# Cold field emission scanning electron microscope with operator's desk

**Who and why**
- Materials and semiconductor laboratories need fine surface images every day, from small samples to whole wafers, without a specialist room.

**Goals**
- Resolve 1.5 nm at 15 kV and 2.5 nm at 1 kV; work from 1 to 25 kV.
- Load specimens up to 200 mm across and 250 g without venting the main chamber.
- Move the specimen by motor: 100 × 100 mm of travel, full rotation, and 60° of tilt for small samples.
- Working distance from 2 to 35 mm.

**Site**
- Floor space 2.5 × 1.3 m with cables, doors shut.
- The microscope unit passes a doorway 1.0 m wide and 2.0 m high; projecting items may be taken off.
- Whole system under 900 kg.
- Work surfaces at sitting height, 700 to 760 mm.
- Ordinary laboratory floor at 18 to 25 °C, with people walking and mains wiring nearby.

**Connections**
- One 230 V, 20 A single-phase outlet; compressed air at 5 bar; dry nitrogen; the laboratory's backing vacuum line, KF16; cooling water at 20 °C, 1 to 2 l/min.
- Replaceable vacuum pumps fit standard ISO-F, CF or KF flanges.
- Electrical safety to IEC 61010-1.

**Volume and cost**
- 100 systems a year.
- Factory cost no more than €220,000; special tooling must pay for itself within two years.

**How we make things**
- We are an instrument builder with machining, sheet-metal, welding, printing and clean assembly. Regular suppliers offer moulding, forging, casting, extrusion, spinning, stamping, ceramics, coil winding, electronics, coating and heat treatment.

## Design

# From the brief to the microscope

## What a nanometre asks for

The specimen must stand still relative to the lens, the cold tip needs about 1e-9 mbar, and a chamber opened to specimens manages about 1e-5 mbar. So I need one stiff floating body, a pressure ratio of 10,000, and a way in that spares the chamber.

The chamber holds about 24 l; a flat lock for a 200 mm disc holds about 3 l. The lock saves most of the pumping at each change.

## Choices that fix the layout

| Question | Chosen | Alternative, and why it loses |
|---|---|---|
| Floor vibration | 40 mm steel plate on four air mounts | Rubber settling 2 mm resonates at 15.8/√2 = 11 Hz, among floor vibrations |
| Stage support | On a sliding front door | On the chamber floor it would cover the central 100 mm pump port |
| Lock gate | Rises clear of its seat, then is wedged straight onto it | A plain slide drags 510 mm of seal across metal |
| Ion pumps | On a rack behind the column | The 22 kg gun pump, centred 312 mm from the beam, would load the column with 216 N × 0.312 m = 67 N·m |

The plate weighs about 145 kg. Chamber, column and pump rack stand on it; cabinet panels and tabletops belong to the frame. The mounts carry 4 × 200 = 800 kg against an estimated 450 kg afloat.

## Five motions under one lens

Lift comes first, then tilt, Y, X and rotation. The tilt axis therefore rises with the specimen and stays at the face of a standard 10 mm stub.

- **Lift:** 38.5 mm on two rails. The M8 × 1 screw has a lead angle near 2.5° and holds without power.
- **Tilt:** a 64:1 worm drive. An estimated 4 kg centred 60 mm below the axis, and at most 55 mm aside, needs up to 4 × 9.8 × √(0.06² + 0.055²) = 3.2 N·m; the drive is rated at 6 N·m.
- **X and Y:** 134 mm of screw thread less a 24 mm stop tongue leaves 110 mm.

Lift and tilt motors sit in air above the door, with sealed shafts. The other three are vacuum motors.

The door slides 210 mm on two 16 mm rods. At an estimated 30 kg and a 240 mm lever, each rod sees 150 × 240 / 402 = 90 MPa. Shut, the door is held by air: 212 × 217 mm × 0.1 N/mm² = 4.6 kN.

## A gate that does not rub

The slit is 208 mm wide. A bar carries four rollers: two climb the gate's 5.5° back and press it, two react on the body. At an estimated 700 N each, the gate gets 1.4 kN. That needs 1,400 × tan 5.5° = 135 N before friction and springs; a 25 mm cylinder gives 245 N at 5 bar. An end lock keeps it shut if air fails.

A hand rod carries the holder 245 mm, from the lock to the stage at X +55.

## Ten thousand to one in pressure

Holes of 4, 2 and 4 mm separate the pumped rooms. Treated as thin openings, they pass 1.46, 0.36 and 1.46 l/s. Pumps of 20, 20 and 60 l/s give (20/1.46) × (20/0.36) × (60/1.46) ≈ 31,000, before outgassing and pipe losses. Whether 10,000 remains after both must be worked out, then measured at the gun. Baked joints use metal seals. A gun valve isolates the tip.

The tip's extraction electrode stands 12 mm above the earthed anode: at 30 kV, at most 2.5 kV/mm on average.

## Focusing, and the heat it makes

Two condensers and an objective form the spot. The objective has 900 turns at 3.5 A, or 3,150 ampere-turns. Its 4.8 ohms give 3.5² × 4.8 = 59 W; 1 l/min of water warms by 0.8 K. The condensers make 1.5² × 7.9 = 18 W each, which leaves through the column without water, so their drift is to be tested. Nickel-iron shields 1.5 mm thick surround the column against mains fields.

## Materials and processes at 100 a year

| Pieces | Material | Process and what it asks |
|---|---|---|
| Chamber | Cast steel | Cast, stress-relieved, milled; a solid block would weigh 309 kg for a part near 100 kg |
| Frame | S235 tube | Sawn, drilled in jigs, welded; lugs faced before welding |
| Isolation plate | S235 | Flame-cut, then drilled |
| Lens yokes, pole, lids | S235 | Turned, annealed, nickel-plated; spigots centre the stack |
| Column sections | 304L | Turned; angled ports cut on five axes |
| Stage tables, lock | 6061 | Milled; rail seats cut in one clamping |
| Gate and its body | 7075 | Milled; the harder alloy carries the rollers |
| Worm wheels | Phosphor bronze | Turned and hobbed, to run on stainless worms |
| Gun insulator | Alumina | Fired, ground, brazed to Kovar |
| Column shields | Mu-metal | Spun or rolled, annealed after forming |
| Covers, panels | DC01 | Laser-cut and folded; no mould to repay |
| Tabletops | MDF | Routed and painted |

The cost aim decides the folded covers, and one kind of 20 l/s pump used twice, once turned over.

## Bought, not made

Pumps, air mounts, motors, rails, ball screws, bearings, cylinders, hand and pumping-line valves, gauges, power supplies, emitter, scintillators, photomultipliers, computer and screens are bought. Their makers already spread the tooling over larger numbers.

## Order of assembly

1. Weld and coat the frame; fit supplies, air mounts and plate.
2. Fit the gun supply and rack posts, then the chamber with its floor, turbo pump, backing lines and mains plate.
3. Stack the column upwards on its spigots.
4. Fit bypass, rack decks and ion pumps. Flanges locate the pumps; jack screws or hangers then take their weight.
5. Add the cold trap, the complete stage on its rods, and the lock.
6. Fit tops and panels; build and connect the desk.

## Check against the brief

| Target | Verdict |
|---|---|
| 1.5 nm at 15 kV; 2.5 nm at 1 kV | To be tested |
| 1 to 25 kV | Supply reaches 30 kV; insulation and low-voltage stability to be tested |
| 200 mm specimen through a lock | Passage met for a thin disc level with the stub's face: narrowest width 208 mm. No carrier for such a disc is included, so the target is missed until a light one, no wider than the disc, takes the stub's place on the holder; loading one is to be tested |
| 250 g specimen | To be tested on the hand rod and all axes |
| Travel 100 × 100 mm | 110 × 110 mm, met up to about 140 mm across; missed for a 200 mm disc, which has 38 mm to the left wall. Walls and tilt arm must stand 100 + 50 = 150 mm from the beam, plus clearance, which makes the casting heavier and the transfer rod longer. The model that follows still lacks this room, the disc carrier and the stronger objective; all three hold up its release |
| Full rotation | Met: 360° |
| Tilt 60° | Met for a 15 mm stub at 8 mm working distance with the tables centred; at the 70° limit its edge clears the pole by only about 1 mm |
| Working distance 2 to 35 mm | Travel 1.5 to 40 mm; focus missed at the near end, estimated from 3.8 mm at 15 kV and 5.7 mm at 30 kV. The objective needs more ampere-turns and a thicker iron neck, to be worked out for 2 mm at 25 kV; the water will have more heat to carry |
| Floor space 2.5 × 1.3 m | Met: about 2.2 × 1.15 m |
| Doorway 1.0 × 2.0 m | Met: 0.85 × 1.70 m over the screw heads, with lock and backscatter detector off |
| Under 900 kg | 750 kg estimated; to be weighed |
| Surfaces 700 to 760 mm | Met: 730 and 733 mm |
| Laboratory floor, stray fields, temperature | To be tested |
| 230 V, 20 A | Ion pumps with bake-out, 24 V supply, desk and contactor coils: 5 + 2.6 + 6 + 0.1 = 13.7 A estimated, within the outlet's 20 A and the 16 A that IEC 60320 gives the unit's C20 inlet; to be tested |
| Air, nitrogen, backing vacuum, water | Connections provided; flows to be tested |
| Standard pump flanges | Met: ISO-F100, CF40, CF63, KF16 |
| IEC 61010-1 | To be tested |
| €220,000; tooling payback | Not costed; parts, labour and tooling must be priced before release. Folded covers and shared pumps serve it |

These weak spots stay open:

- S235 retains more magnetism than pure iron, and the objective's neck works at an estimated 1.6 T. If the field left behind upsets focus, yoke and pole must be pure iron.
- The slit leaves 3 mm above a standard stub, so thicker specimens need a lower one.
- Wide specimens must be lowered before tilting, which the stage control must enforce. Tilt has no hard end stop; the carriage needs one.
- X relies on motor current to hold on a slope. It needs a brake, or a power cut may let the table run down.
- Many blind screw holes in the chamber are unvented and will slow pumping; they need vented screws.

design.py (build123d, millimetres) builds the pieces and their assembly, and ends with product, the parts list, where each made piece names the folder of its shop programs. Its other words: bodies: what moves as one, the first standing still; joins: how the copies of a body hold; joints: a tree, each at 0 in the pose drawn; stops: copies that meet at the end of a range; couples: gears, screws, belts and cables; followers: pushed along until they touch; springs: their two ends; order: each copy with the way it comes from, and how far; show: about six seconds of the product at work; yearly: how many are made in a year; spec: the ratings, loads, sizes and flows of such a product; drives: what moves each axis; tools: tool points with their payload; harnesses: wires and cables with their ends, holds and runs, cut to length. Part 1 of 15:

FILE: design.py
"""Cold field emission scanning electron microscope: column unit and desk. The beam is the z axis; the operator sits at -y."""

from functools import cache
from math import acos, atan, cos, degrees, hypot, pi, radians, sin, tan

from build123d import *


X, Y, Z, NX, NY, NZ = (1, 0, 0), (0, 1, 0), (0, 0, 1), (-1, 0, 0), (0, -1, 0), (0, 0, -1)
HERE, ADD, CUT, SIDES = Location(), Mode.ADD, Mode.SUBTRACT, (-1, 1)


def span(size, middle=0):
    return middle - size / 2, middle + size / 2


def polar(r, angle, z=0):
    return r * cos(radians(angle)), r * sin(radians(angle)), z


def circle(d, count, z=0, start=0):
    return [polar(d / 2, start + k * 360 / count, z) for k in range(count)]


def grid(xs, ys, zs):
    return [(x, y, z) for x in several(xs) for y in several(ys) for z in several(zs)]


def several(one):
    return list(one) if isinstance(one, (list, tuple)) else [one]


def frame(at, way=Z, across=None):
    """A place whose z axis points along way."""
    return Plane(origin=at, z_dir=way, x_dir=across or (X if abs(Vector(way).Z) > 0.999 else Vector(Z).cross(Vector(way)))).location


def radial(angle, z, r=0, rise=0):
    """A place r from the beam whose z axis points away from it, with y upward."""
    return frame(polar(r, angle, z), polar(cos(radians(rise)), angle, sin(radians(rise))))


def point(place, x=0, y=0, z=0):
    return [round(v, 4) for v in (place * Pos(x, y, z)).position]


def heading(place, way=Z):
    return tuple(round(v, 6) + 0 for v in (place * Pos(way)).position - place.position)


ALONG_X, FROM_FRONT = frame((0, 0, 0), X), frame((0, 0, 0), NY)  # sketch planes (y, z) and (x, z)

# Materials and finishes
STEEL, SHEET, STAINLESS, TURNED_STAINLESS = "mild steel S235", "steel DC01", "stainless steel 304L", "stainless steel 303"
ALU, BRONZE, ACETAL, WINDING, MU_METAL = "aluminium 6061-T6", "phosphor bronze", "acetal (POM)", "copper winding", "nickel alloy mu-metal"
LENS_IRON = STEEL
HARD_ALU = "aluminium 7075-T6"  # where rollers run
GREY, DARK, CREAM, PALE, WHITE = "#a4a4a9 paint", "#5c5a58 paint", "#f4eedb paint", "#dcd6ca paint", "#e4dfd6 paint"
BLACK, BRIGHT, SATIN = "black plastic", "stainless", "aluminium"

# Screws: coarse pitch, clearance hole, and each kind's standard and heads (diameter, height, key)
PITCH = {2: 0.4, 2.5: 0.45, 2.9: 1.3, 3: 0.5, 4: 0.7, 4.2: 1.4, 5: 0.8, 6: 1, 8: 1.25, 10: 1.5, 12: 1.75}
CLEARANCE = {2: 2.4, 2.5: 2.9, 2.9: 3.2, 3: 3.4, 4: 4.5, 4.2: 4.8, 5: 5.5, 6: 6.6, 8: 9, 10: 11, 12: 13.5}
PILOT = {2.9: 2.3, 4.2: 3}  # for tapping screws
HEADS = {
    "Cap": ("ISO4762 M", {2: (3.8, 2, 1.5), 2.5: (4.5, 2.5, 2), 3: (5.5, 3, 2.5), 4: (7, 4, 3), 5: (8.5, 5, 4), 6: (10, 6, 5), 8: (13, 8, 6), 10: (16, 10, 8)}),
    "Vented": ("vented stainless cap screw M", {3: (5.5, 3, 2.5)}),
    "Pan": ("ISO7045 M", {3: (5.6, 2.4, 3), 4: (8, 3.1, 4.4), 5: (9.5, 3.7, 4.9)}),
    "Tapping": ("TAPPING ", {2.9: (5.5, 2.4, 3), 4.2: (8, 3.4, 4.4)}),
}
BALL_BEARINGS = {"686": (6, 8.2, 13, 5), "608": (8, 12.5, 22, 7), "6801": (12, 14.9, 21, 5)}  # bore, between the rings, outside, width
BEARING_PRESS = 0.01  # on both seats of a ball bearing
BEARING_GRAMS = {"686": 2.6, "608": 12, "6801": 6}

# CF flanges: outside, thickness, screws, thread, bolt circle, recess wall, knife edge, gasket bore
CF = {16: (34, 7.5, 6, 4, 27, 21.4, 18.3, 16), 40: (70, 12.7, 6, 6, 58.7, 48.3, 41.9, 37), 63: (114, 17.5, 8, 8, 92.2, 82.5, 77.2, 63.7), 100: (152, 20, 16, 8, 130.3, 120.6, 115.3, 101.8)}
CF_KNIFE, CF_FLOOR, CF_GASKET_T = 0.65, 1.2, 2
CF_GASKET_GRAMS = {16: 2.7, 40: 14, 63: 38, 100: 58}
ISO_OD, ISO_T, ISO_RECESS, ISO_RECESS_H, ISO_PCD, ISO_WEB = 165, 12, 102, 4.5, 145, 3.9  # ISO-F100
GROOVE_DEEP, GROOVE_WIDE = 0.77, 1.25  # O-ring grooves, in cords
GLAND_D, METAL_GLAND_D, GLAND_SHOULDER = 13.5, 14.5, 16  # round the M8 stem of a feedthrough, for an O-ring and for a metal ring
DOVETAIL_FLOOR, DETENT_DEEP = 6, 0.5  # the groove for a 3.5 cord; a ball plunger's reach
SEAM = 0.2  # between the flanges of a folded box

# Cabinet
CABINET_W, CABINET_Y, PANEL_Z, PANEL_DEEP, PANEL_T = 840, (-410, 540), (74, 672), 20, 1.5
FOOT, FOOT_T, LEG, LEG_X, LEG_Y, LEG_TOP = 130, 15, 90, span(650), (-345, 475), 560
BEAM, BEAM_Z = 50, (105, 535)
UPRIGHT, RIM_H, RIM_W, RIM_Y, RIM_CAP = 30, 40, 800, (-390, 520), 2
TABLE_Z, TABLE_SEAM, NOSE_RUN, NOSE_DROP = (708, 733), 140, 55, 12
RIM_Z = TABLE_Z[0] - RIM_H
UPRIGHT_X, UPRIGHT_Y = span(RIM_W - UPRIGHT), (RIM_Y[0] + UPRIGHT / 2, RIM_Y[1] - UPRIGHT / 2)
END_SCREWS_AT, SIDE_SCREW_Y, LUG_H, LUG_EDGE = ((354, 622), (406, 110)), (-304, 434), 20, 10
VENT, VENT_PITCH, VENT_COUNT, VENT_Y, VENT_Z = (35, 5), 11, 17, (-90, 259), (455, 500, 545)
STRIP_W, STRIP_Z, STRIP_Y, SILL_TOP = 486, (582, 666), -403, 603
ROCKERS_AT, STOP_AT, READOUT_AT = [(-201, 636), (-167, 636)], (207, 637), (101, 649)
LIT_KEYS_AT = [(x, 648) for x in (-53, -35, -17, 4)]
KEYS_AT = [(22, 648), (139, 648), (159, 648), *[(x, 624) for x in (97, 117, 139, 159)]]
TOGGLES_AT, LAMPS_AT = [(-231, 653), *[(x, 624) for x in (-53, -35, -17, 22)]], [(4, 630), (4, 618), (54, 654), (54, 642), (54, 630)]
KEY, KEY_CUT = 14, 12
PAN_X, PAN_Y, PAN_Z = span(660), (-295, 425), (130, 133)
MOUNT_X, MOUNT_Y, PLATE_X, PLATE_Y, PLATE_Z = span(640), (-230, 360), span(710), (-275, 440), (650, 690)

# Specimen chamber
CHAMBER_FRONT, CHAMBER_REAR, CHAMBER_LEFT, CHAMBER_RIGHT, CHAMBER_Z, ROOF_Z = -188, 165, -170, 166, (715, 1047), 1017
CHAMBER_PLAN = [(CHAMBER_RIGHT, CHAMBER_FRONT, 3), (CHAMBER_RIGHT, 132), (133, CHAMBER_REAR), (CHAMBER_LEFT, CHAMBER_REAR), (CHAMBER_LEFT, -118), (-143, CHAMBER_FRONT, 3)]
ROOM_PLAN = [(138, -160, 30), (138, 137, 40), (-138, 137, 110), (-138, -160, 60)]
FLOOR_SEAL = (286, 307, 35, 3.5)
SPECIMEN_Z, POLE_Z, LENS_SEAT = 947, 955, 170
DOOR_X, DOOR_Z, OPENING_X, OPENING_Z = (-122, 110), (784, 1030), (-104, 92), (802, 1003)
DOOR_SEAL = (212, 217, 18, 3.5)
GUIDE_D, GUIDE_X, GUIDE_Z, GUIDE_LENGTH = 16, span(122), 768, 312
GUIDE_ROOT, GUIDE_PLAY, GUIDE_GRIP, DOOR_SWITCH = 20, 0.05, 0.03, (28, 20, 12)  # the rods are shrunk into the wall at their full diameter
PORT_D, PORT_PCD, PORT_RING = 52, 42, (28, 2.5)
DAMPER_H, TURBO_H = 80, 200
SCREEN_MESH, SCREEN_WIRE = 3.2, 0.4  # the splinter screen in the turbo pump's inlet
DUCT_D, DUCT_START, DUCT_END = 14, 100, 232
XRAY_RISE, XRAY_REACH = 30, 205
CAMERA_AT = (-56, CHAMBER_REAR, 945)
# Cold trap
TRAP_ANGLE, TRAP_Z, FLASK_R, FLASK_D, FLASK_Z, TRAP_PIPE = 205, 980, 322, 112, (929, 1112), 32
COLD_PLATE_R, COLD_PLATE_SWEEP, COLD_PLATE_T, FINGER_FLAT = (48, 88), (-8, 45), 1.5, -3  # the plate stays beside the spectrometer's line of sight

# Stage door and its covers
CASE_FRONT, CASE_WALL, CASE_FLANGE, CASE_TOP, SHIELD_T, COVER_T = -289, -275, -204, 1015, 6, 1.2
DOOR_TRAVEL = 210
MOTOR_COVER = (-68, 88), (-275, -210), (CASE_TOP, 1155)
NOSE_COVER = (-73, 28), (-420, CASE_FRONT - SHIELD_T), (805, 877)
SIDE_COVER = (-198, DOOR_X[0]), (-276, -194), (801, 979)
SHIELD_SCREWS_AT = [(-72, 1008), (60, 1008), (-115, 960), (103, 960), (-115, 836), (103, 836), (-72, 791), (60, 791)]
BIAS_AT, BIAS_LENGTH, BIAS_SWING, BIAS_RING_Z, BIAS_FLOOR = (DOOR_X[1], -250, 835), 69, 90, 40, 6.5
# Stage
XY_TRAVEL, Z_RANGE, TILT_RANGE = 110, (-32, 6.5), (-5, 70)
DRIVE_Y, Z_SCREW_X, Z_LEAD, HOUSING_H = -243, 64, 1, 55
JOURNAL_D, JOURNAL_TOP, LIFT_SHANK_D, LIFT_SHANK_Z, LIFT_THREAD_Z = 8 + BEARING_PRESS, 30, 10, (-116, -0.5), (-200, -120)  # the journal takes a bearing 608
Z_RAIL_X, Z_RAIL_MIDDLE, Z_BLOCK_Z = (-76, 64), 912, (880, 970)
CARRIAGE_X, CARRIAGE_Y, CARRIAGE_Z = (-91, 79), (-262, -220), (862, OPENING_Z[1] - Z_RANGE[1])
TILT_MODULE, TILT_TEETH, TILT_WORM_D = 1, 64, 16
TURN_MODULE, TURN_TEETH, TURN_WORM_D, TURN_Z = 0.8, 56, 10, 906
GEAR_MODULE, GEAR_TEETH = 1, 35
ARM_Y, BED_Z, TROUGH_Z, Y_TABLE_Z, X_TABLE_Z = (-152, -136), (829, 857), 836, (867, 875), (885, 895)
RAIL_GAUGE, SCREW_RISE, X_SCREW_Y, BALL_LEAD, BALL_THREAD = 60, 15, -58, 2, 134
SEAT_Z, DOVETAIL_Z, DOVETAIL_W, HOLDER_D, ROD_Z = (909, 918), 913, 16, 36, 923
HOLDER_Z = SEAT_Z[1] + 0.2
DOVETAIL_ENDS, DOVETAIL_PLAY, FLARE_X, FLARE, LEAD_IN = span(14), 0.05, 9, 15, (2.5, 1.5)  # lead-in: run and rise
HOLDER_FLAT, ROD_THREAD, ROD_STUD = 17, 4, 8
STUB_D, STUB_H, STUB_STUD = 15, 10, 6  # a standard cylinder stub with an M4 hole
DOVETAIL_NECK = DOVETAIL_W - 2 * (HOLDER_Z - DOVETAIL_Z) * tan(radians(30))
# Profile rails: width, height, hole pitch, holes, length, counterbore; carriages: height, gap, width, length, holes along, across, depth
RAIL_9, BLOCK_9 = (9, 6.5, 40, 4, 155, 3.5), (10, 2, 20, 39.9, 16, 15, 3)
RAIL_12, BLOCK_12 = (12, 8, 30, 6, 175, 4.5), (13, 3, 27, 34.7, 15, 20, 3.5)
# Steppers: side, length, hole pitch, thread, its depth, pilot, its height, shaft, its length
NEMA_8, NEMA_11, NEMA_17 = (20, 28, 16, 2, 2.5, 15, 1.5, 4, 15), (28, 32, 23, 2.5, 2.5, 22, 2, 5, 20), (42.3, 48, 31, 3, 4.5, 22, 2, 5, 24)
# Home switches: tail and tip from the screw, width, thickness; each trips HOME_LEAD before the hard stop
HOME_SWITCH, HOME_LEAD, TILT_SWITCH_RISE = (5, 14, 8, 5), 2, 18
HUB_D, HUB_FLATS, LEAF_T, CONTACT_Z = 62, 60, 0.3, 879
PRESSER_D, PRESSER_BORE, PRESSER_PCD, PRESSER_T, PRESSER_NIP = 50, 30, 43, 1.5, 0.05  # the turntable's bearing stands proud by the nip, so that the presser closes its split ring
STAGE_BOARD, STAGE_BOARD_HOLES, STAGE_BOARD_PLUG, NOSE_HOLE = (80, 66), (70, 56), (0, 26), (-52, -318)

# Airlock for 200 specimens
SLIT_W, SLIT_Z, SLIT_SEAL = 208, (912, 950), (219, 64, 12, 3.5)
PORT_PLATE_X, PORT_PLATE_W, PORT_PLATE_Z = (CHAMBER_RIGHT, 176), 260, (818, 1020)
GATE_END, GATE_W, GATE_Z, GATE_BOSS_Z = 228, 244, (849, 985), 839
# The gate rises clear of its seat to a stop; the last of the stroke rolls a bar up its sloping back and presses it straight on. The piston bottoms and locks
# with the gate just off the metal, so the rollers bear only the seal, 700 N each, and it stays shut without air. Its lugs stand beside a 200 wafer
GATE_GAP, GATE_SQUEEZE, GATE_LUG_W, END_LOCK = 0.2, 0.75, 16, (20, 14, 26)
GATE_ROD_X, GATE_PLATE_W, GATE_PLATE_Z, GATE_DROP, GATE_PRESS, GATE_WEDGE = 205, 227, (903, 959), 47, 13, 5.5
GATE_TRAVEL, (ROLLER_BORE, _, ROLLER_D, ROLLER_W) = GATE_DROP + GATE_PRESS, BALL_BEARINGS["608"]
ROLLER_Y, GATE_BAR_D, GATE_BAR_FLAT, GATE_LEDGE, GATE_PIN_Y, GATE_PIN_D = (96, 105), 20, 8, (19, 26), span(160), 5
GATE_STOP_AT, GATE_STOP_PROUD, GATE_SPRING = (188, span(160)), HEADS["Pan"][1][3][1], (0.8, 9.5, 8, 32)  # spring: wire, outside, coils, free length
BODY_SEAL, GATE_SEAL = (237, 125, 12, 2.5), (217, 46, 9, 3.5)
AIRLOCK_X, AIRLOCK_W, AIRLOCK_Z, AIRLOCK_WALL, WINDOW_T, FRAME_T, FRAME_SINK = (275, 414), 230, (893, 968), 10, 10, 8, 3.5
HINGE_AT, HINGE_KNUCKLES, AIRLOCK_SWING = (277, -127), (897, 908, 923, 936, 951, 962), 90
HINGE_FLOAT = 1.2  # the leaf's eyes are slots, so that the airlock lies flat on its free seal before the vacuum draws it home
ROD_D, ROD_X, ROD_TRAVEL, ROD_COLLAR, ROD_COLLAR_D = 8, (317, 721), 245, 18, 11
BUSH_FLANGE_D, BUSH_FLAT, BUSH_CUP = 32, 10.8, (391, 400)  # the rod's collar clicks into this cup, so its sealing length stays plain
BRACKET_X, GUARD_Y, GUARD_Z, GUARD_END = (443, 455, ROD_X[1] - ROD_TRAVEL), span(64), 884, 603
GATE_PORTS, BUTTON_SLOPE = (-93, -6), 28

# Column: outer shields
COLLAR_D, COLLAR_TOP, WAIST_D, WAIST_TOP, HOOD_D, HOOD_TOP, MU_T = 208, 1116, 184, 1232, 164, 1590, 1.5
HOOD_SEAM, HOOD_SCREW_Z, WAIST_SCREW_Z, ALIGN_Z, ALIGN_RISE, ALIGN_ANGLE = 1565, 1319, (1127, 1220), 1568.5, 12, 41
UPPER_APERTURE_Z, LOWER_PORT_Z, LOWER_APERTURE_ANGLE, BLANK_ANGLE, HOSE_ANGLE = 1344, 1170, -40, -130, 165
VALVE_ANGLE, VALVE_Z, VALVE_TRAVEL, VALVE_PORTS = 149, 1255, 25, (192, 232)
APERTURE_END, APERTURE_LEAD, APERTURE_TRAVEL = 205, 1.5, 6
DETECTOR_AT, DETECTOR_RISE, DETECTOR_LENGTH, HEAD_D, HEAD_LENGTH = (105, 1108), 45, 108, 78, 53
HOSE_D, HOSE_R, HOSE_BEND = 32, 206, 55
# Column: the stack inside
LENS_RING, STACK_RING, SPACER_RING, NECK_RING, SEAT_RING = (174, 2.5), (70, 2.5), (10, 2), (18, 2), (8, 2)
YOKE_TOP, STACK_Z = 1058, (1063, 1143, 1197, 1237, 1297, 1390, 1430, 1545)
LOWER_D, UPPER_D, LOWER_FLAT, UPPER_FLAT, STACK_PCD, SPIGOT_D, SPIGOT_H = 178, 152, 84, 70, 134, 100, 3
PUMP_Z, PUMP_FACE = (1272, 1356, 1480), 215
LENS_FLANGE_D, LENS_FLANGE_T, NOSE_D, GAP_D, GAP_Z, COIL_ROOM_D, POLE_SPIGOT_D = 202, 6, PORT_RING[0], 44, (970, 977), 154, 158
BEAM_BORE, POLE_TIP_D, POLE_KNEES, POLE_CUP_D, YOKE_TIP_D, YOKE_KNEES, COIL_EYE, COIL_TOPS = 8, 5, (982, 990), 148, 50, (1005, 1009), 50, (996, 1054)
POLE_NECK_D, POLE_BORE, POLE_BORE_H = 38, 4, 7
WATER_D, WATER_LOOP, WATER_BEND, WATER_LEGS, WATER_END, WATER_ANGLE, WATER_GAP, WATER_Z = 6, 84, 12, 18, 128, 120, 24, 1054.8
LEAD_ANGLE, OBJECTIVE_LEAD_Z, SCAN_LEAD_Z, CONDENSER_LEAD_Z = 110, 1050.7, 1124, 18
LINER_D, LINER_Z, SCAN_ROOM_D, SCAN_FLOOR = 10, (1070, 1153), 70, 1085
# The upper tier is wound against the lower, and lies further out to give 0.77 of its field: the beam rocks about the pole's tip
COIL_SEAT, SCAN_COIL, SCAN_TIERS = 14, (13.9, 5, 5), ((10, 8, 4), (52, 9.7, 4), (28, 18, 8))  # outside, eye, thickness; height, radius and coils of two scan tiers and the stigmator
FILTER_Z, FILTER_AXIS, FILTER_GAP, FILTER_LEAD_R = 1005, 26, 23, 28
HEADER_D, HEADER_LIP, HEADER_PITCH, HEADER_PIN = 10, (14, 1), 1.8, (0.8, 3)  # the filter's feedthrough: body, weld lip, and four pins that stand out at both ends
ALIGNING_COIL_Z, ALIGNING_COIL_R, ALIGNING_COIL_ANGLES = 1311, 32, range(15, 360, 90)
FILTER_D, FILTER_H, FILTER_BORE, FILTER_FOOT, FILTER_WINDOW = 30, 38, 16, (40, 4), 11
ELECTRODE_D, ELECTRODE_RING = 13, (13.9, 11.8, 0.8)
LENS_GAP, LENS_LID, LENS_FLOOR, LENS_ROOM_D = (26, 32), 27, 9, 116
CORE_D, CORE_POLE_D, LID_SPIGOT, SPACER_D, CONDENSER_COIL_H = 32, 20, 2, 24, 25
VALVE_FLAT, VALVE_WEDGE, SLIDE_D, SEAT_D = 68, 15, 14, 24
APERTURE_ROOM_D, PUMPED_ROOM_D, VALVE_ORIFICE, MONITOR_ORIFICE, GUN_ORIFICE = 40, 60, 4, 2, 4  # the orifices keep the pressure steps
EMITTER_Z, PIN_D, PIN_LENGTH, PINS_AT = 1490, 1.5, 20, ((-2.1, 0, -4), (2.1, 0, -4), (0, 7, -8))
GUN_ROOM_D, GUN_WALL, GUN_FLOOR, ALIGN_RING = 100, 4, 10, (60, 96)
EXTRACTOR_D, EXTRACTOR_DROP, EXTRACTOR_BORE, EXTRACTOR_HOLE, EXTRACTOR_VENTS = 34, 22, 20, 1.5, (6, 6, -12.5)  # vents: count, diameter, height
EXTRACTOR_SEAT, ANODE_COLLAR_D, ANODE_COLLAR_BORE, ANODE_PLAY = (24, 5), 28, 11, 0.2
INSULATOR_NECK, INSULATOR_BORE, INSULATOR_FLOOR, PLUG_SQUEEZE = (25, 88), (18, 21), 8, 0.15  # the plug's rubber cone fills the socket's, 80 deep
ANODE_D, ANODE_H, ANODE_HOLE, ANODE_FOOT, ANODE_PCD = 38, 16, 2, (60, 3), 50
INSULATOR_D, INSULATOR_H, PLUG_BORE, SLEEVE_T, SLEEVE_H = 30, 62, 22, 1, 10
ALIGN_TIP, PLUG_THREAD, PLUG_THREAD_Z = 28.5, 26, (1607, 1620)
# Edge-welded bellows (outside, inside, fitted length), the rods in them and the lips that they are welded to
GUN_BELLOWS, VALVE_BELLOWS, APERTURE_BELLOWS = (47, 35, 16), (22, 12, 48), (22, 12, 12)
BELLOWS_ROOM, BELLOWS_COLLAR_T, STEM_D, STEM_PLAY, WELD_LIP = 23, 2, 10, 0.06, 0.5
# Gun valve and aperture drives, along their axes from the beam
VALVE_FOOT, VALVE_NECK_D, CYLINDER_D, CYLINDER_Z, CYLINDER_CAP, PISTON_END = (48, 34, 5), 32, 68, (130, 258), 14, 125
BARREL_ROOTS, BARREL_D, BARREL_NOSE_D, BARREL_STEP, BARREL_THREAD, BARREL_SPIGOT = (112, 165), 36, 27, 193, 32, 6.5
DRIVE_FLANGE_D, DRIVE_FLANGE_T, DRIVE_FLANGE_PCD, DRIVE_FLANGE_FLOOR, NECK_FLANGE_T, NECK_BORE = 62, 12, 50, 7.5, 17, 16
# Each rod pivots in a land of its neck, against which a ball plunger holds it without play: the side screw moves the strip 0.4 a turn
PIVOT_LAND, PIVOT_BORE, PIVOT_LEAD_IN, LEAD_WAY, NECK_SPIGOT, PLUNGER_PRESS = (78, 88), 10.03, 1.1, (4, 5.8), (21.95, 76), 0.3
DRIVE_HUB, SWING_BORE, ROD_SWING, ROD_SLOT_Z, ROD_THREAD_END = 3.5, 13, 0.5, 194, 225
STRIP_W_T, STRIP_Z_ENDS, STRIP_SCREW_Z, STRIP_EYE, PAD_T, PAD_Z = (6, 0.2), (-9, 14), (6.5, 11.5), 3, 0.75, (4, 14)  # two screws clamp each strip
# The knob clicks at each hole. The fine knob in it is a differential nut: its thread on the rod less its thread in the knob moves the strip 0.5 a turn
FINE_PITCH, FINE_ROOM, GROOVE_FLOOR_R, CLICK_D = 1, 2, 7.4, 1.6
ADJUSTER_Z, ADJUSTER_THREAD, ROD_FLATS, ROD_TIP, POST_FLAT, POST_HIGH, HEATER_Z = 186, 6, 8, -10, 30, 61, (4, 18)
DRIVE_KNOB_D, DRIVE_KNOB_LENGTH, KNOB_BOSS_D, KNOB_BOSS_H, KNOB_MOAT, KNOB_BORE, KNOB_SEAT = 33, 31, 16, 6, 2.5, 23, 11
INDEX_W, INDEX_DEEP, INDEX_LENGTH, KNOB_GROOVE = 1, 0.3, 7, span(4.1, 6)
OBJECTIVE_WINDING, CONDENSER_WINDING, SCAN_WINDING = (900, 1.2, 3.5), (1000, 0.8, 1.5), (115, 0.355, 0.5)  # turns, wire, amps
GUIDE_ROD, GUIDE_ENDS, GUIDE_SEAT, SCINTILLATOR, MULTIPLIER, MULTIPLIER_BORE, HEAD_THREAD = 10, (-103, 26), 12, (9, 0.5), (19, 72), 25, 32
DETECTOR_D, DETECTOR_NECK, PORT_T, COLLECTOR_D, HEAD_ROOM_D, HEAD_LID_T = 40, (33, 30), 8, 15, 60, 2
LEAD_SLEEVE, LEAD_SLEEVE_Z, HV_THREAD, SOCKET_ANGLES = (3, 1.6, 100), -84, 14, (0, 30)
# Backscatter detector
PROBE_ANGLE, PROBE_Z, PROBE_FACET, PROBE_TRAVEL = 145, 956, 172, 136  # the arm runs level, 2 above the specimen
PROBE_NECK, PROBE_BOX, PROBE_LEAD, PROBE_GEAR = 100, (78, 45, 190), 1.25, 3
PROBE_NECK_D, PROBE_FLANGE, PROBE_ARM_D, PROBE_SCREW_X = 32, (68, 5), 14, -12.5  # the lead screw runs beside the light guide, off the middle
GEARBOX, GEARBOX_NECK, GEARBOX_FLANGE, HANDWHEEL_D, HANDWHEEL_Z, HANDWHEEL_HUB = ((-12, 40), span(42), (19, 58)), 18, (34, 4), 80, (45, 62, 84), 22
GEARBOX_LUG, GEARBOX_LUG_HOLES = ((34, 50), (4, 21)), (span(7, 42), 14)  # a stay from the gearbox to the housing
AMPLIFIER_D, AMPLIFIER_DROP, AMPLIFIER_Z, AMPLIFIER_SEAM = 84, 70, (-30, 125), 105.5
PROBE_NUT, PROBE_NUT_FOOT, PROBE_ARM_END, WINDOW_Z, WINDOW_D = (246, 280), -24, 261, 270, 11
BLADE_W, BLADE_T, BLADE_HOLE, BLADE_TAPER, BLADE_ROOT = 13, 2.5, 2, (14, 36), 44  # the scintillator lies between pole and specimen, round the beam

# Ion pumps and their housing
HOUSING_PLAN, HOUSING_Z, HOUSING_T = [(0, 103), (98, 103), (230, 275), (230, 538)], (1114, 1640), 1.5
HOUSING_STEP, WINDOW_W, WINDOW_TOP = (106, 1163), 140, 1561
LOUVRE, LOUVRE_PITCH, LOUVRE_Z = (55, 4.2), 8.2, [1587 - 66 * k for k in range(6)]
RIGHT_LOUVRES = [[*range(4), *range(11, 22)], range(11), range(12), range(4), range(12), range(11)]
LEFT_LOUVRES = [[*range(5), *range(11, 22)], range(22), range(22), range(22), range(7), range(7)]
HAND_VALVE_Z, HAND_VALVE_Y, HAND_KNOB_X, VALVE_KNOB_FLUTES = (1223, PUMP_Z[1], PUMP_Z[2]), 143, (138, 166), (50, 24, 10, 22, 0, 0.4)
VALVE_STEM_D, VALVE_STEM, VALVE_STEM_FLAT = 8, 14, 3  # each knob sits on its stem's end, with a set screw on the flat
BYPASS_D, BYPASS_AT, BYPASS_FACE, BYPASS_LOW = 18, (90, 228), 181, (955, 1081)  # a hex key goes between the flanges and the tube
BYPASS_STUB = BYPASS_AT[1] - BYPASS_FACE - 6  # one length of tube serves the bypass, the hand valves and the foreline
BYPASS_TUBE, BYPASS_TEE, LINE_BELLOWS = (22, 19), (23, 32), (19.5, 15, 69)  # a bellows between the tees lets each find its valve
# Each pump is located by its flange alone. Two jack screws at its centre of gravity, set and locked once the flange is tight, bear its weight;
# the middle pump hangs on two. They hold nothing down, so the pumps rise and slide with the column in a bake
PUMP_MIDDLE_Y, JACK_X, HANGER_X, HANGER_WEB, NUT_H = 312, (span(224), span(290)), span(180), 3.5, 5.2
SMALL_PUMP_Z, GUN_PUMP_Z = (-50, 40), (-54, 80)  # underside and top, from the flange's axis
POST_D, POSTS_AT = 25, [(192, 396), (-192, 396), (60, 308), (-60, 308)]
DECK_Z, DECK_T, PILLAR_X, PILLAR_Y = (1188, 1413), 10, span(400), ((290, 450), (320, 480))
PIPE_ROOT, PIPE_D, GUN_PIPE_D, CABLE_DROP, PUMP_DROP, DROP_D = 70, 40, 65, (100, 408), (-100, 466), 44
GROMMET_HOLE, GROMMET_BORE = 50, 42
TANK_COVER_W, TANK_COVER_Y, TANK_COVER_TOP = 550, (172, 428), 850
TANK_SEAM, TANK_SEAM_GAP, TANK_CORNER = POSTS_AT[2][1], 0.6, 70  # the rear half comes off between the posts, to change the gun supply; the backscatter detector passes a cut corner
JUNCTION_COVER = (171, 272), (289, 368), (TANK_COVER_TOP, 908)
SOCKET_COVER, BAKE_SOCKET_CUT, BAKE_SOCKET_Z = ((230, 276), (492, 524), (1172, 1281)), (16, 27), (1202, 1251)

# Desk
DESK_X, DESK_Y, DESK_Z, DESK_SEAM, DESK_T, DESK_FOOT = (585, 1585), (-460, 475), (705, 730), 65, 1.5, 15
PEDESTAL_X, PEDESTAL_Y, PEDESTAL_DOOR_TOP, DOOR_DEEP, DOOR_SWING = (1268, 1585), (-425, 470), 592, 16, 110
CONSOLE_X, CONSOLE_Y, BEARER_TUBE, BEARER_Y = (617, PEDESTAL_X[0]), (70, 470), (25, 40, 2), (-370, 460)
RUNNER_Y, RUNNER_FOOT_Y = (-125, BEARER_Y[1]), -100  # the left end is a C-frame: bearer, console side and runner. It tips at over 1000 N on the front corner
PULL_AT, PULL, MAIN_SWITCH_AT = (1342, 468), (86, 137), (1330, 645)
SCREEN_AT, SCREEN, SCREEN_Z = (982, 200), (430, 345), 821
KNOBS_AT = [(-92, 28, 34), (-37, 28, 20), (0, 28, 20), (52, 28, 14), (92, 28, 20), (-96, 78, 14), (-57, 78, 14), (52, 78, 14), (92, 78, 14)]
KNOB_PANEL, KNOB_SLOPE = (236, 108, 18), 8
# Desk: electronics
KNOB_BOARD, KNOB_BOARD_HOLES, KNOB_BOARD_DROP, KNOB_PLUG, KNOB_CABLE = (span(216), (16, 92)), ((-72, 24, 72), (22, 86)), 9, (-62, 53), 4.2
LENS_BOARD, LENS_BOARD_HOLES, LENS_BOARD_X, LENS_BOARD_Y = (100, 80), (90, 70), (720, 840, 960), 390
LENS_PLUGS = {"J1": (26, 31), "J2": (-26, 31), "J3": (0, -32)}
SCAN_BOARD, SCAN_BOARD_HOLES, SCAN_BOARD_PROPS, SCAN_BOARD_AT = (240, 170), ((-114, 0, 114), span(158)), (span(184), 10), (850, 215)
SCAN_PLUGS = {
    "J1": (98, 76), "J2": (105, 30), "J3": (-96, -76), "J4": (-76, -76), "J5": (-60, 76), "J6": (-20, 76), "J7": (50, 76),
    "J8": (-96, 56), "J15": (-90, 70), "J9": (-106, 34), "J10": (-106, 12), "J11": (-106, -10), "J12": (-106, -32), "J13": (-106, -54),
}
BOARD_RISE, DESK_GROMMET_Z, COMPUTER, POWER_STRIP, HUB, CATCH_Z = 12, 140, (180, 440, 420), (50, 240, 45), (70, 45, 20), 300

# Roughing and backing lines, all KF16
KF_OD, KF_RIM, KF_RECESS, KF_RECESS_H, KF_WEB, KF_TUBE, KF_BORE, KF_LEG = 30, 3, 17.2, 2.5, 3.9, 20, 16, 40
KF_STUB, VENT_BRANCH_Z, GAUGE_BRANCH_Z, AIRLOCK_BRANCH_Y, FORELINE_END = 15, 605, 545, 250, 555
BRANCH_D, BRANCH_START, HOSE_ADAPTER_LENGTH, HOSE_THREAD = 18, 4, 44, 12
STAY_W, STAY_T = 40, 4  # bellows part the line from the damped turbo pump, and from its tail, which a stay holds to the frame
FITTINGS = {4: (5, 0.8, 4, 10, 16), 6: (HOSE_THREAD, 1, 7, 14, 20), 10: (HOSE_THREAD, 1, 7, 17, 24)}  # by tube: thread, pitch, its length, across flats, height

# Lines: holes in the isolation plate, and units on the floor pan
STAGE_HOLE, VALVE_HOLE, RIGHT_HOLE, AIRLOCK_HOLE = LINE_HOLES = (-203, -2), (-205, 112), (205, 62), (212, 118)
LINE_HOLE_D, SLING_HOLE_D, SLING_HOLES, PUMP_HOLE_D = 44, 60, ((-150, 240), (150, 240)), 200
ISLAND_AT, ISLAND, DRIVER_AT, DRIVER, LOW_SUPPLY_AT, LOW_SUPPLY = (0, 350), (160, 70, 60), (0, -130), (140, 220, 70), (5, 148), (127, 230, 41)
BAKE_AT, BAKE_UNIT = (-175, -225), (80, 150, 70)
FEEDTHROUGH_AT, STAGE_PLUG_REACH, STAGE_PLUG_DROP = (DOOR_X[0], -238, 900), 53, 30
CONTROLLER_CABLE = 1900
HUB_LANE, PHASES = -185, (("A+", "black"), ("A-", "orange"), ("B+", "red"), ("B-", "blue"))
CLIP_W, CLIP_T, CLIP_LEG = 6, 0.4, 3.2

# Mains plate, lacing bars and boards
MAINS_W, MAINS_Y, MAINS_Z, MAINS_T, MAINS_LIP = 350, (427, 536), (BEAM_Z[0] + BEAM / 2, BEAM_Z[1] - BEAM / 2), 2, 200
DIN_LENGTH, DIN_W, DIN_H, DIN_Z = 310, 35, 7.5, (425, 255)  # top-hat rail EN 60715
BREAKER, CONTACTOR, PROTECTOR, EARTH_BLOCK, END_STOP = (36, 85, 75), (45, 85, 102), (72, 90, 75), (54, 50, 45), (8, 45, 40)  # width, height, depth
SERVICE_Z, INLET_X, OUTLET_X, LINK_X, AIR_X, NITROGEN_X, WATER_X = 168, 105, -80, 150, -155, -125, (-252, -222)
WATER_TAB, WATER_UNION_Z = ((-270, -200), (460, 512), 28), 48  # the water is jointed under the cabinet, beside the mains and lower than anything live
INLET_CUT, LINK_CUT, SOCKET_DEEP, UNION_D, WIRE_WINDOW, WIRE_WINDOW_Z = (32.5, 25), (15, 19.5), 22, 14, (200, 36), 336
LACING_D, LACING_X, LACING_Y = 10, span(524), (-270, 400)
BOARD_T, STANDOFF_D, KEY_DEEP = 1.6, 4.2, 12
SEQUENCER_X, SEQUENCER_Z, SEQUENCER_HOLES = (-135, 180), (563, 662), ((-100, 38, 173), (585, 656))
SEQUENCER_PLUGS = {ref: (x, z) for z, row in (
    (590, {"J1": 158, "J2": 141, "J3": 111, "J4": 83, "J5": 66, "J6": 52, "J7": 15, "J8": -8, "J9": -26, "J10": -46, "J11": -64, "J12": -82}),
    (570, {"J13": 125, "J14": 97, "J15": 33, "J16": 3, "J17": -36, "J18": -56, "J19": -74}),
) for ref, x in row.items()}


# ---------------------------------------------------------------- Features

PIECES, PLACES, BODIES = {}, {}, {"frame": []}


def block(xs, ys, zs, mode=ADD, r=0, about=Axis.Z):
    """A box between three pairs of faces, with the edges along one axis rounded."""
    xs, ys, zs = sorted(xs), sorted(ys), sorted(zs)
    box = Solid.make_box(xs[1] - xs[0], ys[1] - ys[0], zs[1] - zs[0], Plane((xs[0], ys[0], zs[0])))
    add(box.fillet(r, box.edges().filter_by(about)) if r else box, mode=mode)


def rod(d, z0, z1, at=HERE, mode=ADD):
    with Locations(*[p * Pos(0, 0, (z0 + z1) / 2) for p in several(at)]):
        Cylinder(d / 2, abs(z1 - z0), mode=mode)


def bore(d, z0, z1, at=HERE):
    rod(d, z0, z1, at, CUT)


def outline(points):
    """A sketch through corners (u, v) or rounded corners (u, v, radius)."""
    with BuildSketch() as sketch:
        Polygon(*[p[:2] for p in points], align=None)
        for u, v, r in (p for p in points if len(p) == 3):
            fillet(sketch.vertices().sort_by_distance((u, v, 0))[0], r)
    return sketch.sketch


def prism(points, z0, z1, at=HERE, mode=ADD):
    extrude(at * Pos(0, 0, z0) * outline(points), z1 - z0, dir=Plane(at).z_dir, mode=mode)


def turned(points, at=HERE, mode=ADD):
    """A profile (r, z) revolved about the z axis of a place."""
    revolve(at * Plane.XZ.location * outline(points), Axis(at.position, Plane(at).z_dir), mode=mode)


def slots(length, width, centres, at, depth=4, angle=90):
    with BuildSketch(mode=Mode.PRIVATE) as slot:
        SlotOverall(length, width, rotation=angle)
    punch = Solid.extrude(slot.face(), (0, 0, 2 * depth))
    add([punch.moved(at * Pos(*centre, -depth)) for centre in centres], mode=CUT, clean=False)


def flutes(d, count, cutter, z0, z1, deep=0.5):
    bore(cutter, *sorted((z0, z1)), [Pos(p) for p in circle(d + cutter - 2 * deep, count)])


def seal_groove(w, h, r, cord, at):
    """A face groove under the place, round a centre line of w x h with corner radius r."""
    half = cord * GROOVE_WIDE / 2
    with BuildSketch(Plane(at)) as ring:
        RectangleRounded(w + 2 * half, h + 2 * half, r + half)
        RectangleRounded(w - 2 * half, h - 2 * half, r - half, mode=CUT)
    extrude(ring.sketch, -cord * GROOVE_DEEP, mode=CUT)


def along_seal(w, h, r, section, at=HERE, mode=ADD):
    """A section (across, up) swept round a seal's centre line."""
    with BuildSketch(mode=Mode.PRIVATE) as path:
        RectangleRounded(w, h, r)
    sweep(at * frame(path.wire() @ 0, path.wire() % 0) * section, at * path.wire(), mode=mode)


def dovetail_groove(w, h, r, cord, at):
    """Keeps the seal of a face that opens. The cutter goes in at a round pocket, which also vents the groove."""
    floor, deep = DOVETAIL_FLOOR / 2, cord * GROOVE_DEEP
    mouth = floor - deep * tan(radians(30))
    along_seal(w, h, r, outline([(-floor, -deep), (floor, -deep), (mouth, 0), (-mouth, 0)]), at, CUT)
    bore(DOVETAIL_FLOOR + 0.5, -deep, 0, at * Pos(w / 2, 0, 0))


def stud(d, shoulder, tip, pitch=None):
    """The profile of a male thread from its shoulder to the axis, with a relief and a chamfer."""
    step = (pitch or PITCH[d]) * (1 if tip > shoulder else -1)
    root = d / 2 - 0.75 * abs(step)
    return [(root, shoulder), (root, shoulder + 2 * step), (d / 2, shoulder + 2 * step), (d / 2, tip - 0.75 * step), (root, tip), (0, tip)]


def detent_groove(d, z):
    """A round groove in a rod for the ball of a plunger."""
    with Locations((0, 0, z)):
        Torus(d / 2 - DETENT_DEEP + 1.5, 1.5, mode=CUT)


def lid_screw(at):
    """The head of an M3 screw that belongs to a bought unit."""
    d, high, _ = HEADS["Pan"][1][3]
    turned([(0, 0), (d / 2, 0), (d / 2, high, high / 2), (0, high)], at)


def hexagon(flats, z0, z1):
    prism([p[:2] for p in circle(flats / cos(radians(30)), 6)], z0, z1)


def ring_groove(inside, cord, at=HERE):
    """A face groove under the place for an O-ring."""
    r, half = (inside + cord) / 2, cord * GROOVE_WIDE / 2
    turned([(r - half, 0), (r + half, 0), (r + half, -cord * GROOVE_DEEP), (r - half, -cord * GROOVE_DEEP)], at, CUT)


def shaft_groove(shaft, cord, z, at=HERE):
    bore(shaft + 1.7 * cord, z - 0.65 * cord, z + 0.65 * cord, at)


def folded(corners, t, depths, at=HERE, relief=0):
    """Sheet with its outer face on z = 0 inside anticlockwise corners, and a flange of the given depth from each corner to the next; inside radius t."""
    count, bend = len(corners), 2 * t
    points = [Vector(*c) for c in corners]
    ways = [(points[(k + 1) % count] - points[k]).normalized() for k in range(count)]
    backs = [bend * bool(d) for d in depths]
    flat = [points[k] + (ways[k] * backs[k - 1] - ways[k - 1] * backs[k]) / ways[k - 1].cross(ways[k]).Z for k in range(count)]
    prism([(p.X, p.Y) for p in flat], 0, t, at)
    for k, depth in enumerate(depths):
        if not depth:
            continue
        after = (k + 1) % count
        edge = at * frame(points[k], ways[k], Vector(Z).cross(ways[k]))
        start, end, full = ((p - points[k]).dot(ways[k]) for p in (flat[k], flat[after], points[after]))
        start, end = abs(start) + relief, full - abs(full - end) - relief
        with BuildSketch(Plane(edge).offset(start)) as section:
            with BuildLine():
                RadiusArc((bend, 0), (0, bend), bend)
                Polyline((0, bend), (0, depth), (t, depth), (t, bend))
                RadiusArc((bend, t), (t, bend), t)
                Line((bend, t), (bend, 0))
            make_face()
        extrude(section.sketch, end - start, dir=Plane(edge).z_dir)
        tuck = t + SEAM if k % 2 else 0  # at a square corner one flange covers the other's edge
        first = tuck if depths[k - 1] and abs(ways[k].dot(ways[k - 1])) < 0.01 else start
        last = full - tuck if depths[after] and abs(ways[k].dot(ways[after])) < 0.01 else end
        prism([(0, bend + t / 2), (t, bend + t / 2), (t, depth), (0, depth)], first, last, edge)


def tray(xs, ys, zs, t, face, flanges):
    """Folded sheet on a box: its flat lies on the side that looks along face, its flanges on the sides named."""
    middle, size = Vector(*(sum(s) / 2 for s in (xs, ys, zs))), Vector(*(abs(s[1] - s[0]) for s in (xs, ys, zs)))
    across = Vector(Y if face[0] else X)
    up = across.cross(Vector(face))
    w, h, depth = (abs(size.dot(Vector(v))) for v in (across, up, face))
    depths = [depth * any((way - Vector(f)).length < 0.01 for f in flanges) for way in (-up, across, up, -across)]
    folded([(-w / 2, -h / 2), (w / 2, -h / 2), (w / 2, h / 2), (-w / 2, h / 2)], t, depths, frame(middle + Vector(face) * depth / 2, -Vector(face), across))


def cf_face(size, at=HERE):
    """Recess and knife edge of a CF flange whose face looks along the place's z."""
    wall, knife = CF[size][5] / 2, CF[size][6] / 2
    turned([(0, 0), (wall, 0), (wall, -CF_KNIFE - (wall - knife) * tan(radians(20)), 0.5), (knife, -CF_KNIFE), (knife - 0.2, -CF_FLOOR), (0, -CF_FLOOR)], at, CUT)


def teeth(module, count, width, helix=0, backlash=0.12):
    """Involute teeth of 20 degrees about z = 0, with a gap on +x."""
    pitch = module * count / 2
    base, root, tip = pitch * cos(radians(20)), pitch - 1.25 * module, pitch + module
    roll = lambda r: tan(acos(min(base / r, 1))) - acos(min(base / r, 1))
    half = lambda r: degrees(pi / (2 * count) - backlash / (2 * pitch) + roll(pitch) - roll(r))
    twist = degrees(width * tan(radians(helix)) / pitch)
    flank = lambda k, side, r: polar(r, (k + 0.5) * 360 / count + side * half(r) - twist / 2, -width / 2)
    edges = []
    for k in range(count):
        edges += [Edge.make_three_point_arc(*(flank(k, -1, r) for r in (root, pitch, tip))), Edge.make_line(flank(k, -1, tip), flank(k, 1, tip)),
                  Edge.make_three_point_arc(*(flank(k, 1, r) for r in (tip, pitch, root))), Edge.make_line(flank(k, 1, root), flank(k + 1, -1, root))]
    face = Face(Wire(edges))
    add(Solid.extrude_linear_with_rotation(face, (0, 0, -width / 2), (0, 0, width), twist) if helix else Solid.extrude(face, (0, 0, width)))


def worm_thread(module, pitch_d, turns):
    """A right-hand single-start worm about z = 0, with a crest on +x there."""
    lead, tip, root = pi * module, pitch_d / 2 + module, pitch_d / 2 - 1.25 * module
    crest = 360 * (lead / 4 - module * tan(radians(20))) / lead
    slope = 360 * (tip - root) * tan(radians(20)) / lead
    flanks = [[polar(tip - (tip - root) * k / 8, side * (crest + slope * k / 8)) for k in range(9)] for side in (1, -1)]
    section = Face(Wire([Edge.make_three_point_arc(flanks[1][0], polar(tip, 0), flanks[0][0]), Edge.make_spline([Vector(p) for p in flanks[0]]),
                         Edge.make_three_point_arc(flanks[0][-1], polar(root, 180), flanks[1][-1]), Edge.make_spline([Vector(p) for p in flanks[1][::-1]])]))
    half_turn = Solid.extrude_linear_with_rotation(section, (0, 0, 0), (0, 0, lead / 2), 180)
    places = [Pos(0, 0, k * lead / 2) * Rot(0, 0, 180 * k) for k in range(-turns, turns + 1)]
    sides = [p * f for p in places[:-1] for f in half_turn.faces() if f.geom_type != GeomType.PLANE]
    add(Solid(Shell([*sides, places[0] * section, places[-1] * section])))


def tube(d, inside, length):
    with BuildPart() as piece:
        rod(d, 0, length)
        bore(inside, 0, length)
    return piece.part


def box_tube(w, h, wall, length):
    with BuildPart() as piece:
        with BuildSketch():
            RectangleRounded(w, h, 1.5 * wall)
            RectangleRounded(w - 2 * wall, h - 2 * wall, 0.5 * wall, mode=CUT)
        extrude(amount=length)
    return piece.part

# ---------------------------------------------------------------- The list of pieces, screws and seals


def enter(name, entry, at, body):
    """Lists a piece and its copies, and gives the copies' names."""
    PIECES[name] = entry
    places = PLACES.setdefault(name, [])
    names = [f"{name}-{len(places) + k + 1}" for k in range(len(several(at)))]
    places += several(at)
    for copy, owner in zip(names, body if isinstance(body, list) else [body] * len(names)):
        BODIES.setdefault(owner, []).append(copy)
    return names


def made(name, material, finish, at=HERE, body="frame", **more):
    return enter(name, {"folder": name.lower().replace(" ", "_"), "material": material, "finish": finish, **more}, at, body)


def bought(name, sold_as, material, finish, grams, at=HERE, body="frame", **more):
    return enter(name, {"bought": sold_as, "material": material, "finish": finish, "grams": grams, **more}, at, body)


def thread(d, z0, z1, at=HERE, male=False, pitch=None):
    return [{"male": male, "d": d, "pitch": pitch or PITCH[d], "from": point(p, 0, 0, z0), "to": point(p, 0, 0, z1)} for p in several(at)]


class Screws:
    """A pattern of screws: the points under their heads in each of the places at, the way they come out, and the thickness that they clamp."""

    def __init__(self, kind, d, length, points, out, grip, at=HERE, body="frame"):
        self.d, self.length, self.grip, self.head = d, length, grip, HEADS[kind][1][d][0]
        self.own = [frame(p, out) for p in points]
        self.seats = [p * seat for p in several(at) for seat in self.own]
        owners = [b for b in body for _ in points] if isinstance(body, list) else body
        special = {"material": "stainless steel 316", "grams": 0.6, "threads": thread(d, 0, -length, male=True)} if kind == "Vented" else {}
        self.copies = enter(f"{kind} screw {d}x{length}", {"bought": f"{HEADS[kind][0]}{d}x{length}", "finish": BRIGHT, **special}, self.seats, owners)

    def seen(self, place):
        """The seats for a piece that stands at place; without one."""
        return self.own if place is None else [place.inverse() * seat for seat in self.seats]

    def clear(self, place=None, sink=0, d=None):
        bore(d or CLEARANCE[self.d], -self.grip, 0.5, self.seen(place))
        if sink:
            bore(self.head + 1, 0, sink, self.seen(place))

    def tap(self, place=None, past=None):
        bore(PILOT.get(self.d, self.d), 0.5 - self.grip, -self.length - (past or 3 * PITCH[self.d]), self.seen(place))

    def threads(self, place=None):
        return thread(self.d, -self.grip, -self.length - 1.5 * PITCH[self.d], self.seen(place))


@cache
def make_screw(kind, d, length):
    head, high, key = HEADS[kind][1][d]
    tip = 0.8 * d if kind == "Tapping" else 0.12 * d
    crown = [(head / 2, 0.9 * high), (head / 2 - 0.1 * high, high)] if kind in ("Cap", "Vented") else [(head / 2, 0.45 * high), (0.3 * head, high)]
    with BuildPart() as screw:
        turned([(0, -length), (max(d / 2 - tip, 0.1 * d), -length), (d / 2, tip - length), (d / 2, 0), (head / 2, 0), *crown, (0, high)])
        if kind == "Vented":
            bore(0.8, -length, high)
        if kind in ("Cap", "Vented"):
            prism([p[:2] for p in circle(key / cos(radians(30)), 6)], 0.45 * high, high, mode=CUT)
        else:
            block(span(key), span(0.2 * key), (0.45 * high, high), CUT)
            block(span(0.2 * key), span(key), (0.45 * high, high), CUT)
    return screw.part


@cache
def make_set_screw(d, length):
    with BuildPart() as screw:
        turned([(0, -length), (0.38 * d, -length), (d / 2, 0.12 * d - length), (d / 2, 0), (0, 0)])
        prism([p[:2] for p in circle(d / 2 / cos(radians(30)), 6)], -0.5 * d, 0, mode=CUT)
    return screw.part


def set_screw(d, length, at, body="frame"):
    """Set screws whose tips lie at the places."""
    return enter(f"Set screw {d}x{length}", {"bought": f"ISO4026 M{d}x{length}", "finish": BRIGHT}, [p * Pos(0, 0, length) for p in several(at)], body)


def nuts(at):
    return enter("Nut M6", {"bought": "ISO4032 M6", "finish": BRIGHT}, at, "frame")


@cache
def make_o_ring(inside, cord):
    with BuildPart() as ring:
        Torus((inside + cord) / 2, cord / 2)
    return ring.part


def o_ring(inside, cord, at, body="frame"):
    return enter(f"O ring {inside}x{cord}", {"bought": f"ORING {inside}x{cord}", "material": "rubber FKM"}, at, body)


def make_metal_ring(inside, cord):  # as squeezed in its groove
    with BuildPart() as ring:
        with BuildSketch(Plane.XZ), Locations(((inside + cord) / 2, 0)):
            SlotOverall(1.1 * cord, GROOVE_DEEP * cord)
        revolve(axis=Axis.Z)
    return ring.part


def metal_ring(inside, cord, faces):
    return bought(f"Metal ring {inside}", f"silver-plated Inconel C-ring {inside} x {cord}", "nickel alloy 625", "nickel", inside * cord / 50, bedded(cord, faces))


def copper_gasket(size, faces):
    return bought(f"CF{size} gasket", f"OFHC copper gasket for CF{size}, {CF_GASKET_T} thick", "copper", "copper", CF_GASKET_GRAMS[size], faces)


def bedded(cord, at):
    """Where a seal lies in the face grooves at the places."""
    return [p * Pos(0, 0, -cord * GROOVE_DEEP / 2) for p in several(at)]


def cord_seal(w, h, r, cord):
    with BuildPart() as seal:
        along_seal(w, h, r, Face(Wire.make_circle(cord / 2)))
    return seal.part


def face_seal(name, size, at, body="frame"):
    w, h, r, cord = size
    length = 2 * (w + h) - (8 - 2 * pi) * r
    return bought(name, f"FKM O-ring {round(length / pi - cord)} x {cord}", "rubber FKM", "black rubber", round(length * cord**2 / 700), bedded(cord, at), body)


@cache
def make_bearing_ring(size, outer):
    inside, between, outside, width = BALL_BEARINGS[size]
    return tube(outside, between + 0.1, width) if outer else tube(between, inside, width)


def vacuum_bearing(size, at, housing, shaft):
    sold_as, rings = f"stainless ball bearing {size} with PFPE vacuum grease", (("outer", housing, 0.7), ("inner", shaft, 0.3))
    return [copy for ring, body, share in rings for copy in bought(f"Bearing {size} {ring}", sold_as, "stainless steel 440C", "ground steel", round(share * BEARING_GRAMS[size], 1), at, body)]


def copies(*names):
    """Every copy of the pieces named; copies."""
    return [c for n in names for c in (n if isinstance(n, list) else [f"{n}-{k + 1}" for k in range(len(PLACES[n]))] if n in PLACES else [n])]


def put(names, way=Z, travel=60, **more):
    return [{"put": copies(*names) if isinstance(names, tuple) else copies(names), "from": list(way), "travel": travel, **more}]


def each(names, travel=20, sign=1):
    """Steps that bring copies in along their own z axes."""
    ways = {}
    for copy in copies(names):
        name, number = copy.rsplit("-", 1)
        ways.setdefault(heading(PLACES[name][int(number) - 1], (0, 0, sign)), []).append(copy)
    return [step for way, some in ways.items() for step in put(some, way, travel)]


def tighten(*patterns):
    return [step for s in patterns for step in each(s.copies, s.length + 1)]


def one_by_one(*patterns, sideways=(), then=None):
    """Screws that stand round a neck go in singly; those numbered in sideways come from beside their circle."""
    steps = []
    for s in patterns:
        for k, (copy, seat) in enumerate(zip(s.copies, s.seats)):
            ring = s.seats[k - k % len(s.own):][:len(s.own)]
            outward = seat.position - sum((p.position for p in ring), Vector()) / len(ring)
            moves = [Vector(heading(seat)) * (s.length + 1), outward.normalized() * 18 if k in sideways else None, then]
            steps += led(copy, *(m for m in moves if m is not None))
    return steps


def led(names, *moves):
    return [{"put": copies(names), "path": [list(m) for m in moves]}]


def group(name, steps, way=Z, travel=100, **more):
    return [{"group": name, "steps": steps}, *put("@" + name, way, travel, **more)]


def joined(how, first, second):
    """Joins copy with copy in turn, or each of many with one."""
    a, b = copies(first), copies(second)
    return [[one, b[k * len(b) // len(a)], how] for k, one in enumerate(a)]


class Clips:
    """P-clips for a bundle of d, each with its screw. A seat is the point on the face under the bundle, the way out of that face, and the way to the screw."""

    def __init__(self, d, seats, body):
        self.places, self.rise = [frame(*seat) for seat in seats], d / 2 + CLIP_T
        self.copies = bought(f"Lead clip {d}", f"P-clip {d} mm, band {CLIP_W} wide, stainless, M3", "stainless steel 304", BRIGHT, 0.5, self.places, body)
        self.screws = Screws("Pan", 3, 6, [(self.rise + CLIP_LEG, 0, 2 * CLIP_T)], Z, 2 * CLIP_T, self.places, body)

    def hold(self, k=0):
        return {"by": self.copies[k], "at": point(self.places[k], z=self.rise), "along": heading(self.places[k], Y)}


def make_lead_clip(d):
    rise = d / 2 + CLIP_T
    with BuildPart() as clip:
        rod(2 * rise, *span(CLIP_W), frame((0, 0, rise), Y))
        block((0, rise + 2 * CLIP_LEG), span(CLIP_W), (0, 2 * CLIP_T))
        bore(d, *span(CLIP_W), frame((0, 0, rise), Y))
        bore(3.2, 0, 2 * CLIP_T, Pos(rise + CLIP_LEG, 0, 0))
    return clip.part


def clip_steps(*sets):
    return [step for clips in sets for step in (*each(clips.copies, 8), *tighten(clips.screws))]


def make_standoff(length):
    return tube(STANDOFF_D, 3, length)


def standoffs(length, at, body="frame"):
    return enter(f"Standoff 3x{length}", {"bought": f"STANDOFF M3x{length}"}, at, body)


def bare_board(xs, ys, screws, at):
    with BuildPart() as board:
        block(xs, ys, (0, BOARD_T))
        screws.clear(at, d=3.2)
    return board.part


# ---------------------------------------------------------------- Cabinet

LUG_T = PANEL_DEEP - PANEL_T
END_FACES = [frame((0, CABINET_Y[0], 0), NY), frame((0, CABINET_Y[1], 0), Y)]
END_SCREWS = Screws("Pan", 5, 10, [(s * x, z, 0) for s in SIDES for x, z in END_SCREWS_AT], Z, PANEL_T, END_FACES)
SIDE_SCREWS = [Screws("Pan", 5, 10, grid(s * CABINET_W / 2, SIDE_SCREW_Y, [z for _, z in END_SCREWS_AT]), (s, 0, 0), PANEL_T) for s in SIDES]
PAN_SCREWS = Screws("Pan", 5, 10, grid(span(620), (-200, 330), PAN_Z[1]), Z, 3)
MOUNTS = [Pos(p) for p in grid(MOUNT_X, MOUNT_Y, LEG_TOP)]
MOUNT_SCREWS = Screws("Cap", 8, 30, grid(0, span(110), 6), Z, 6, MOUNTS)
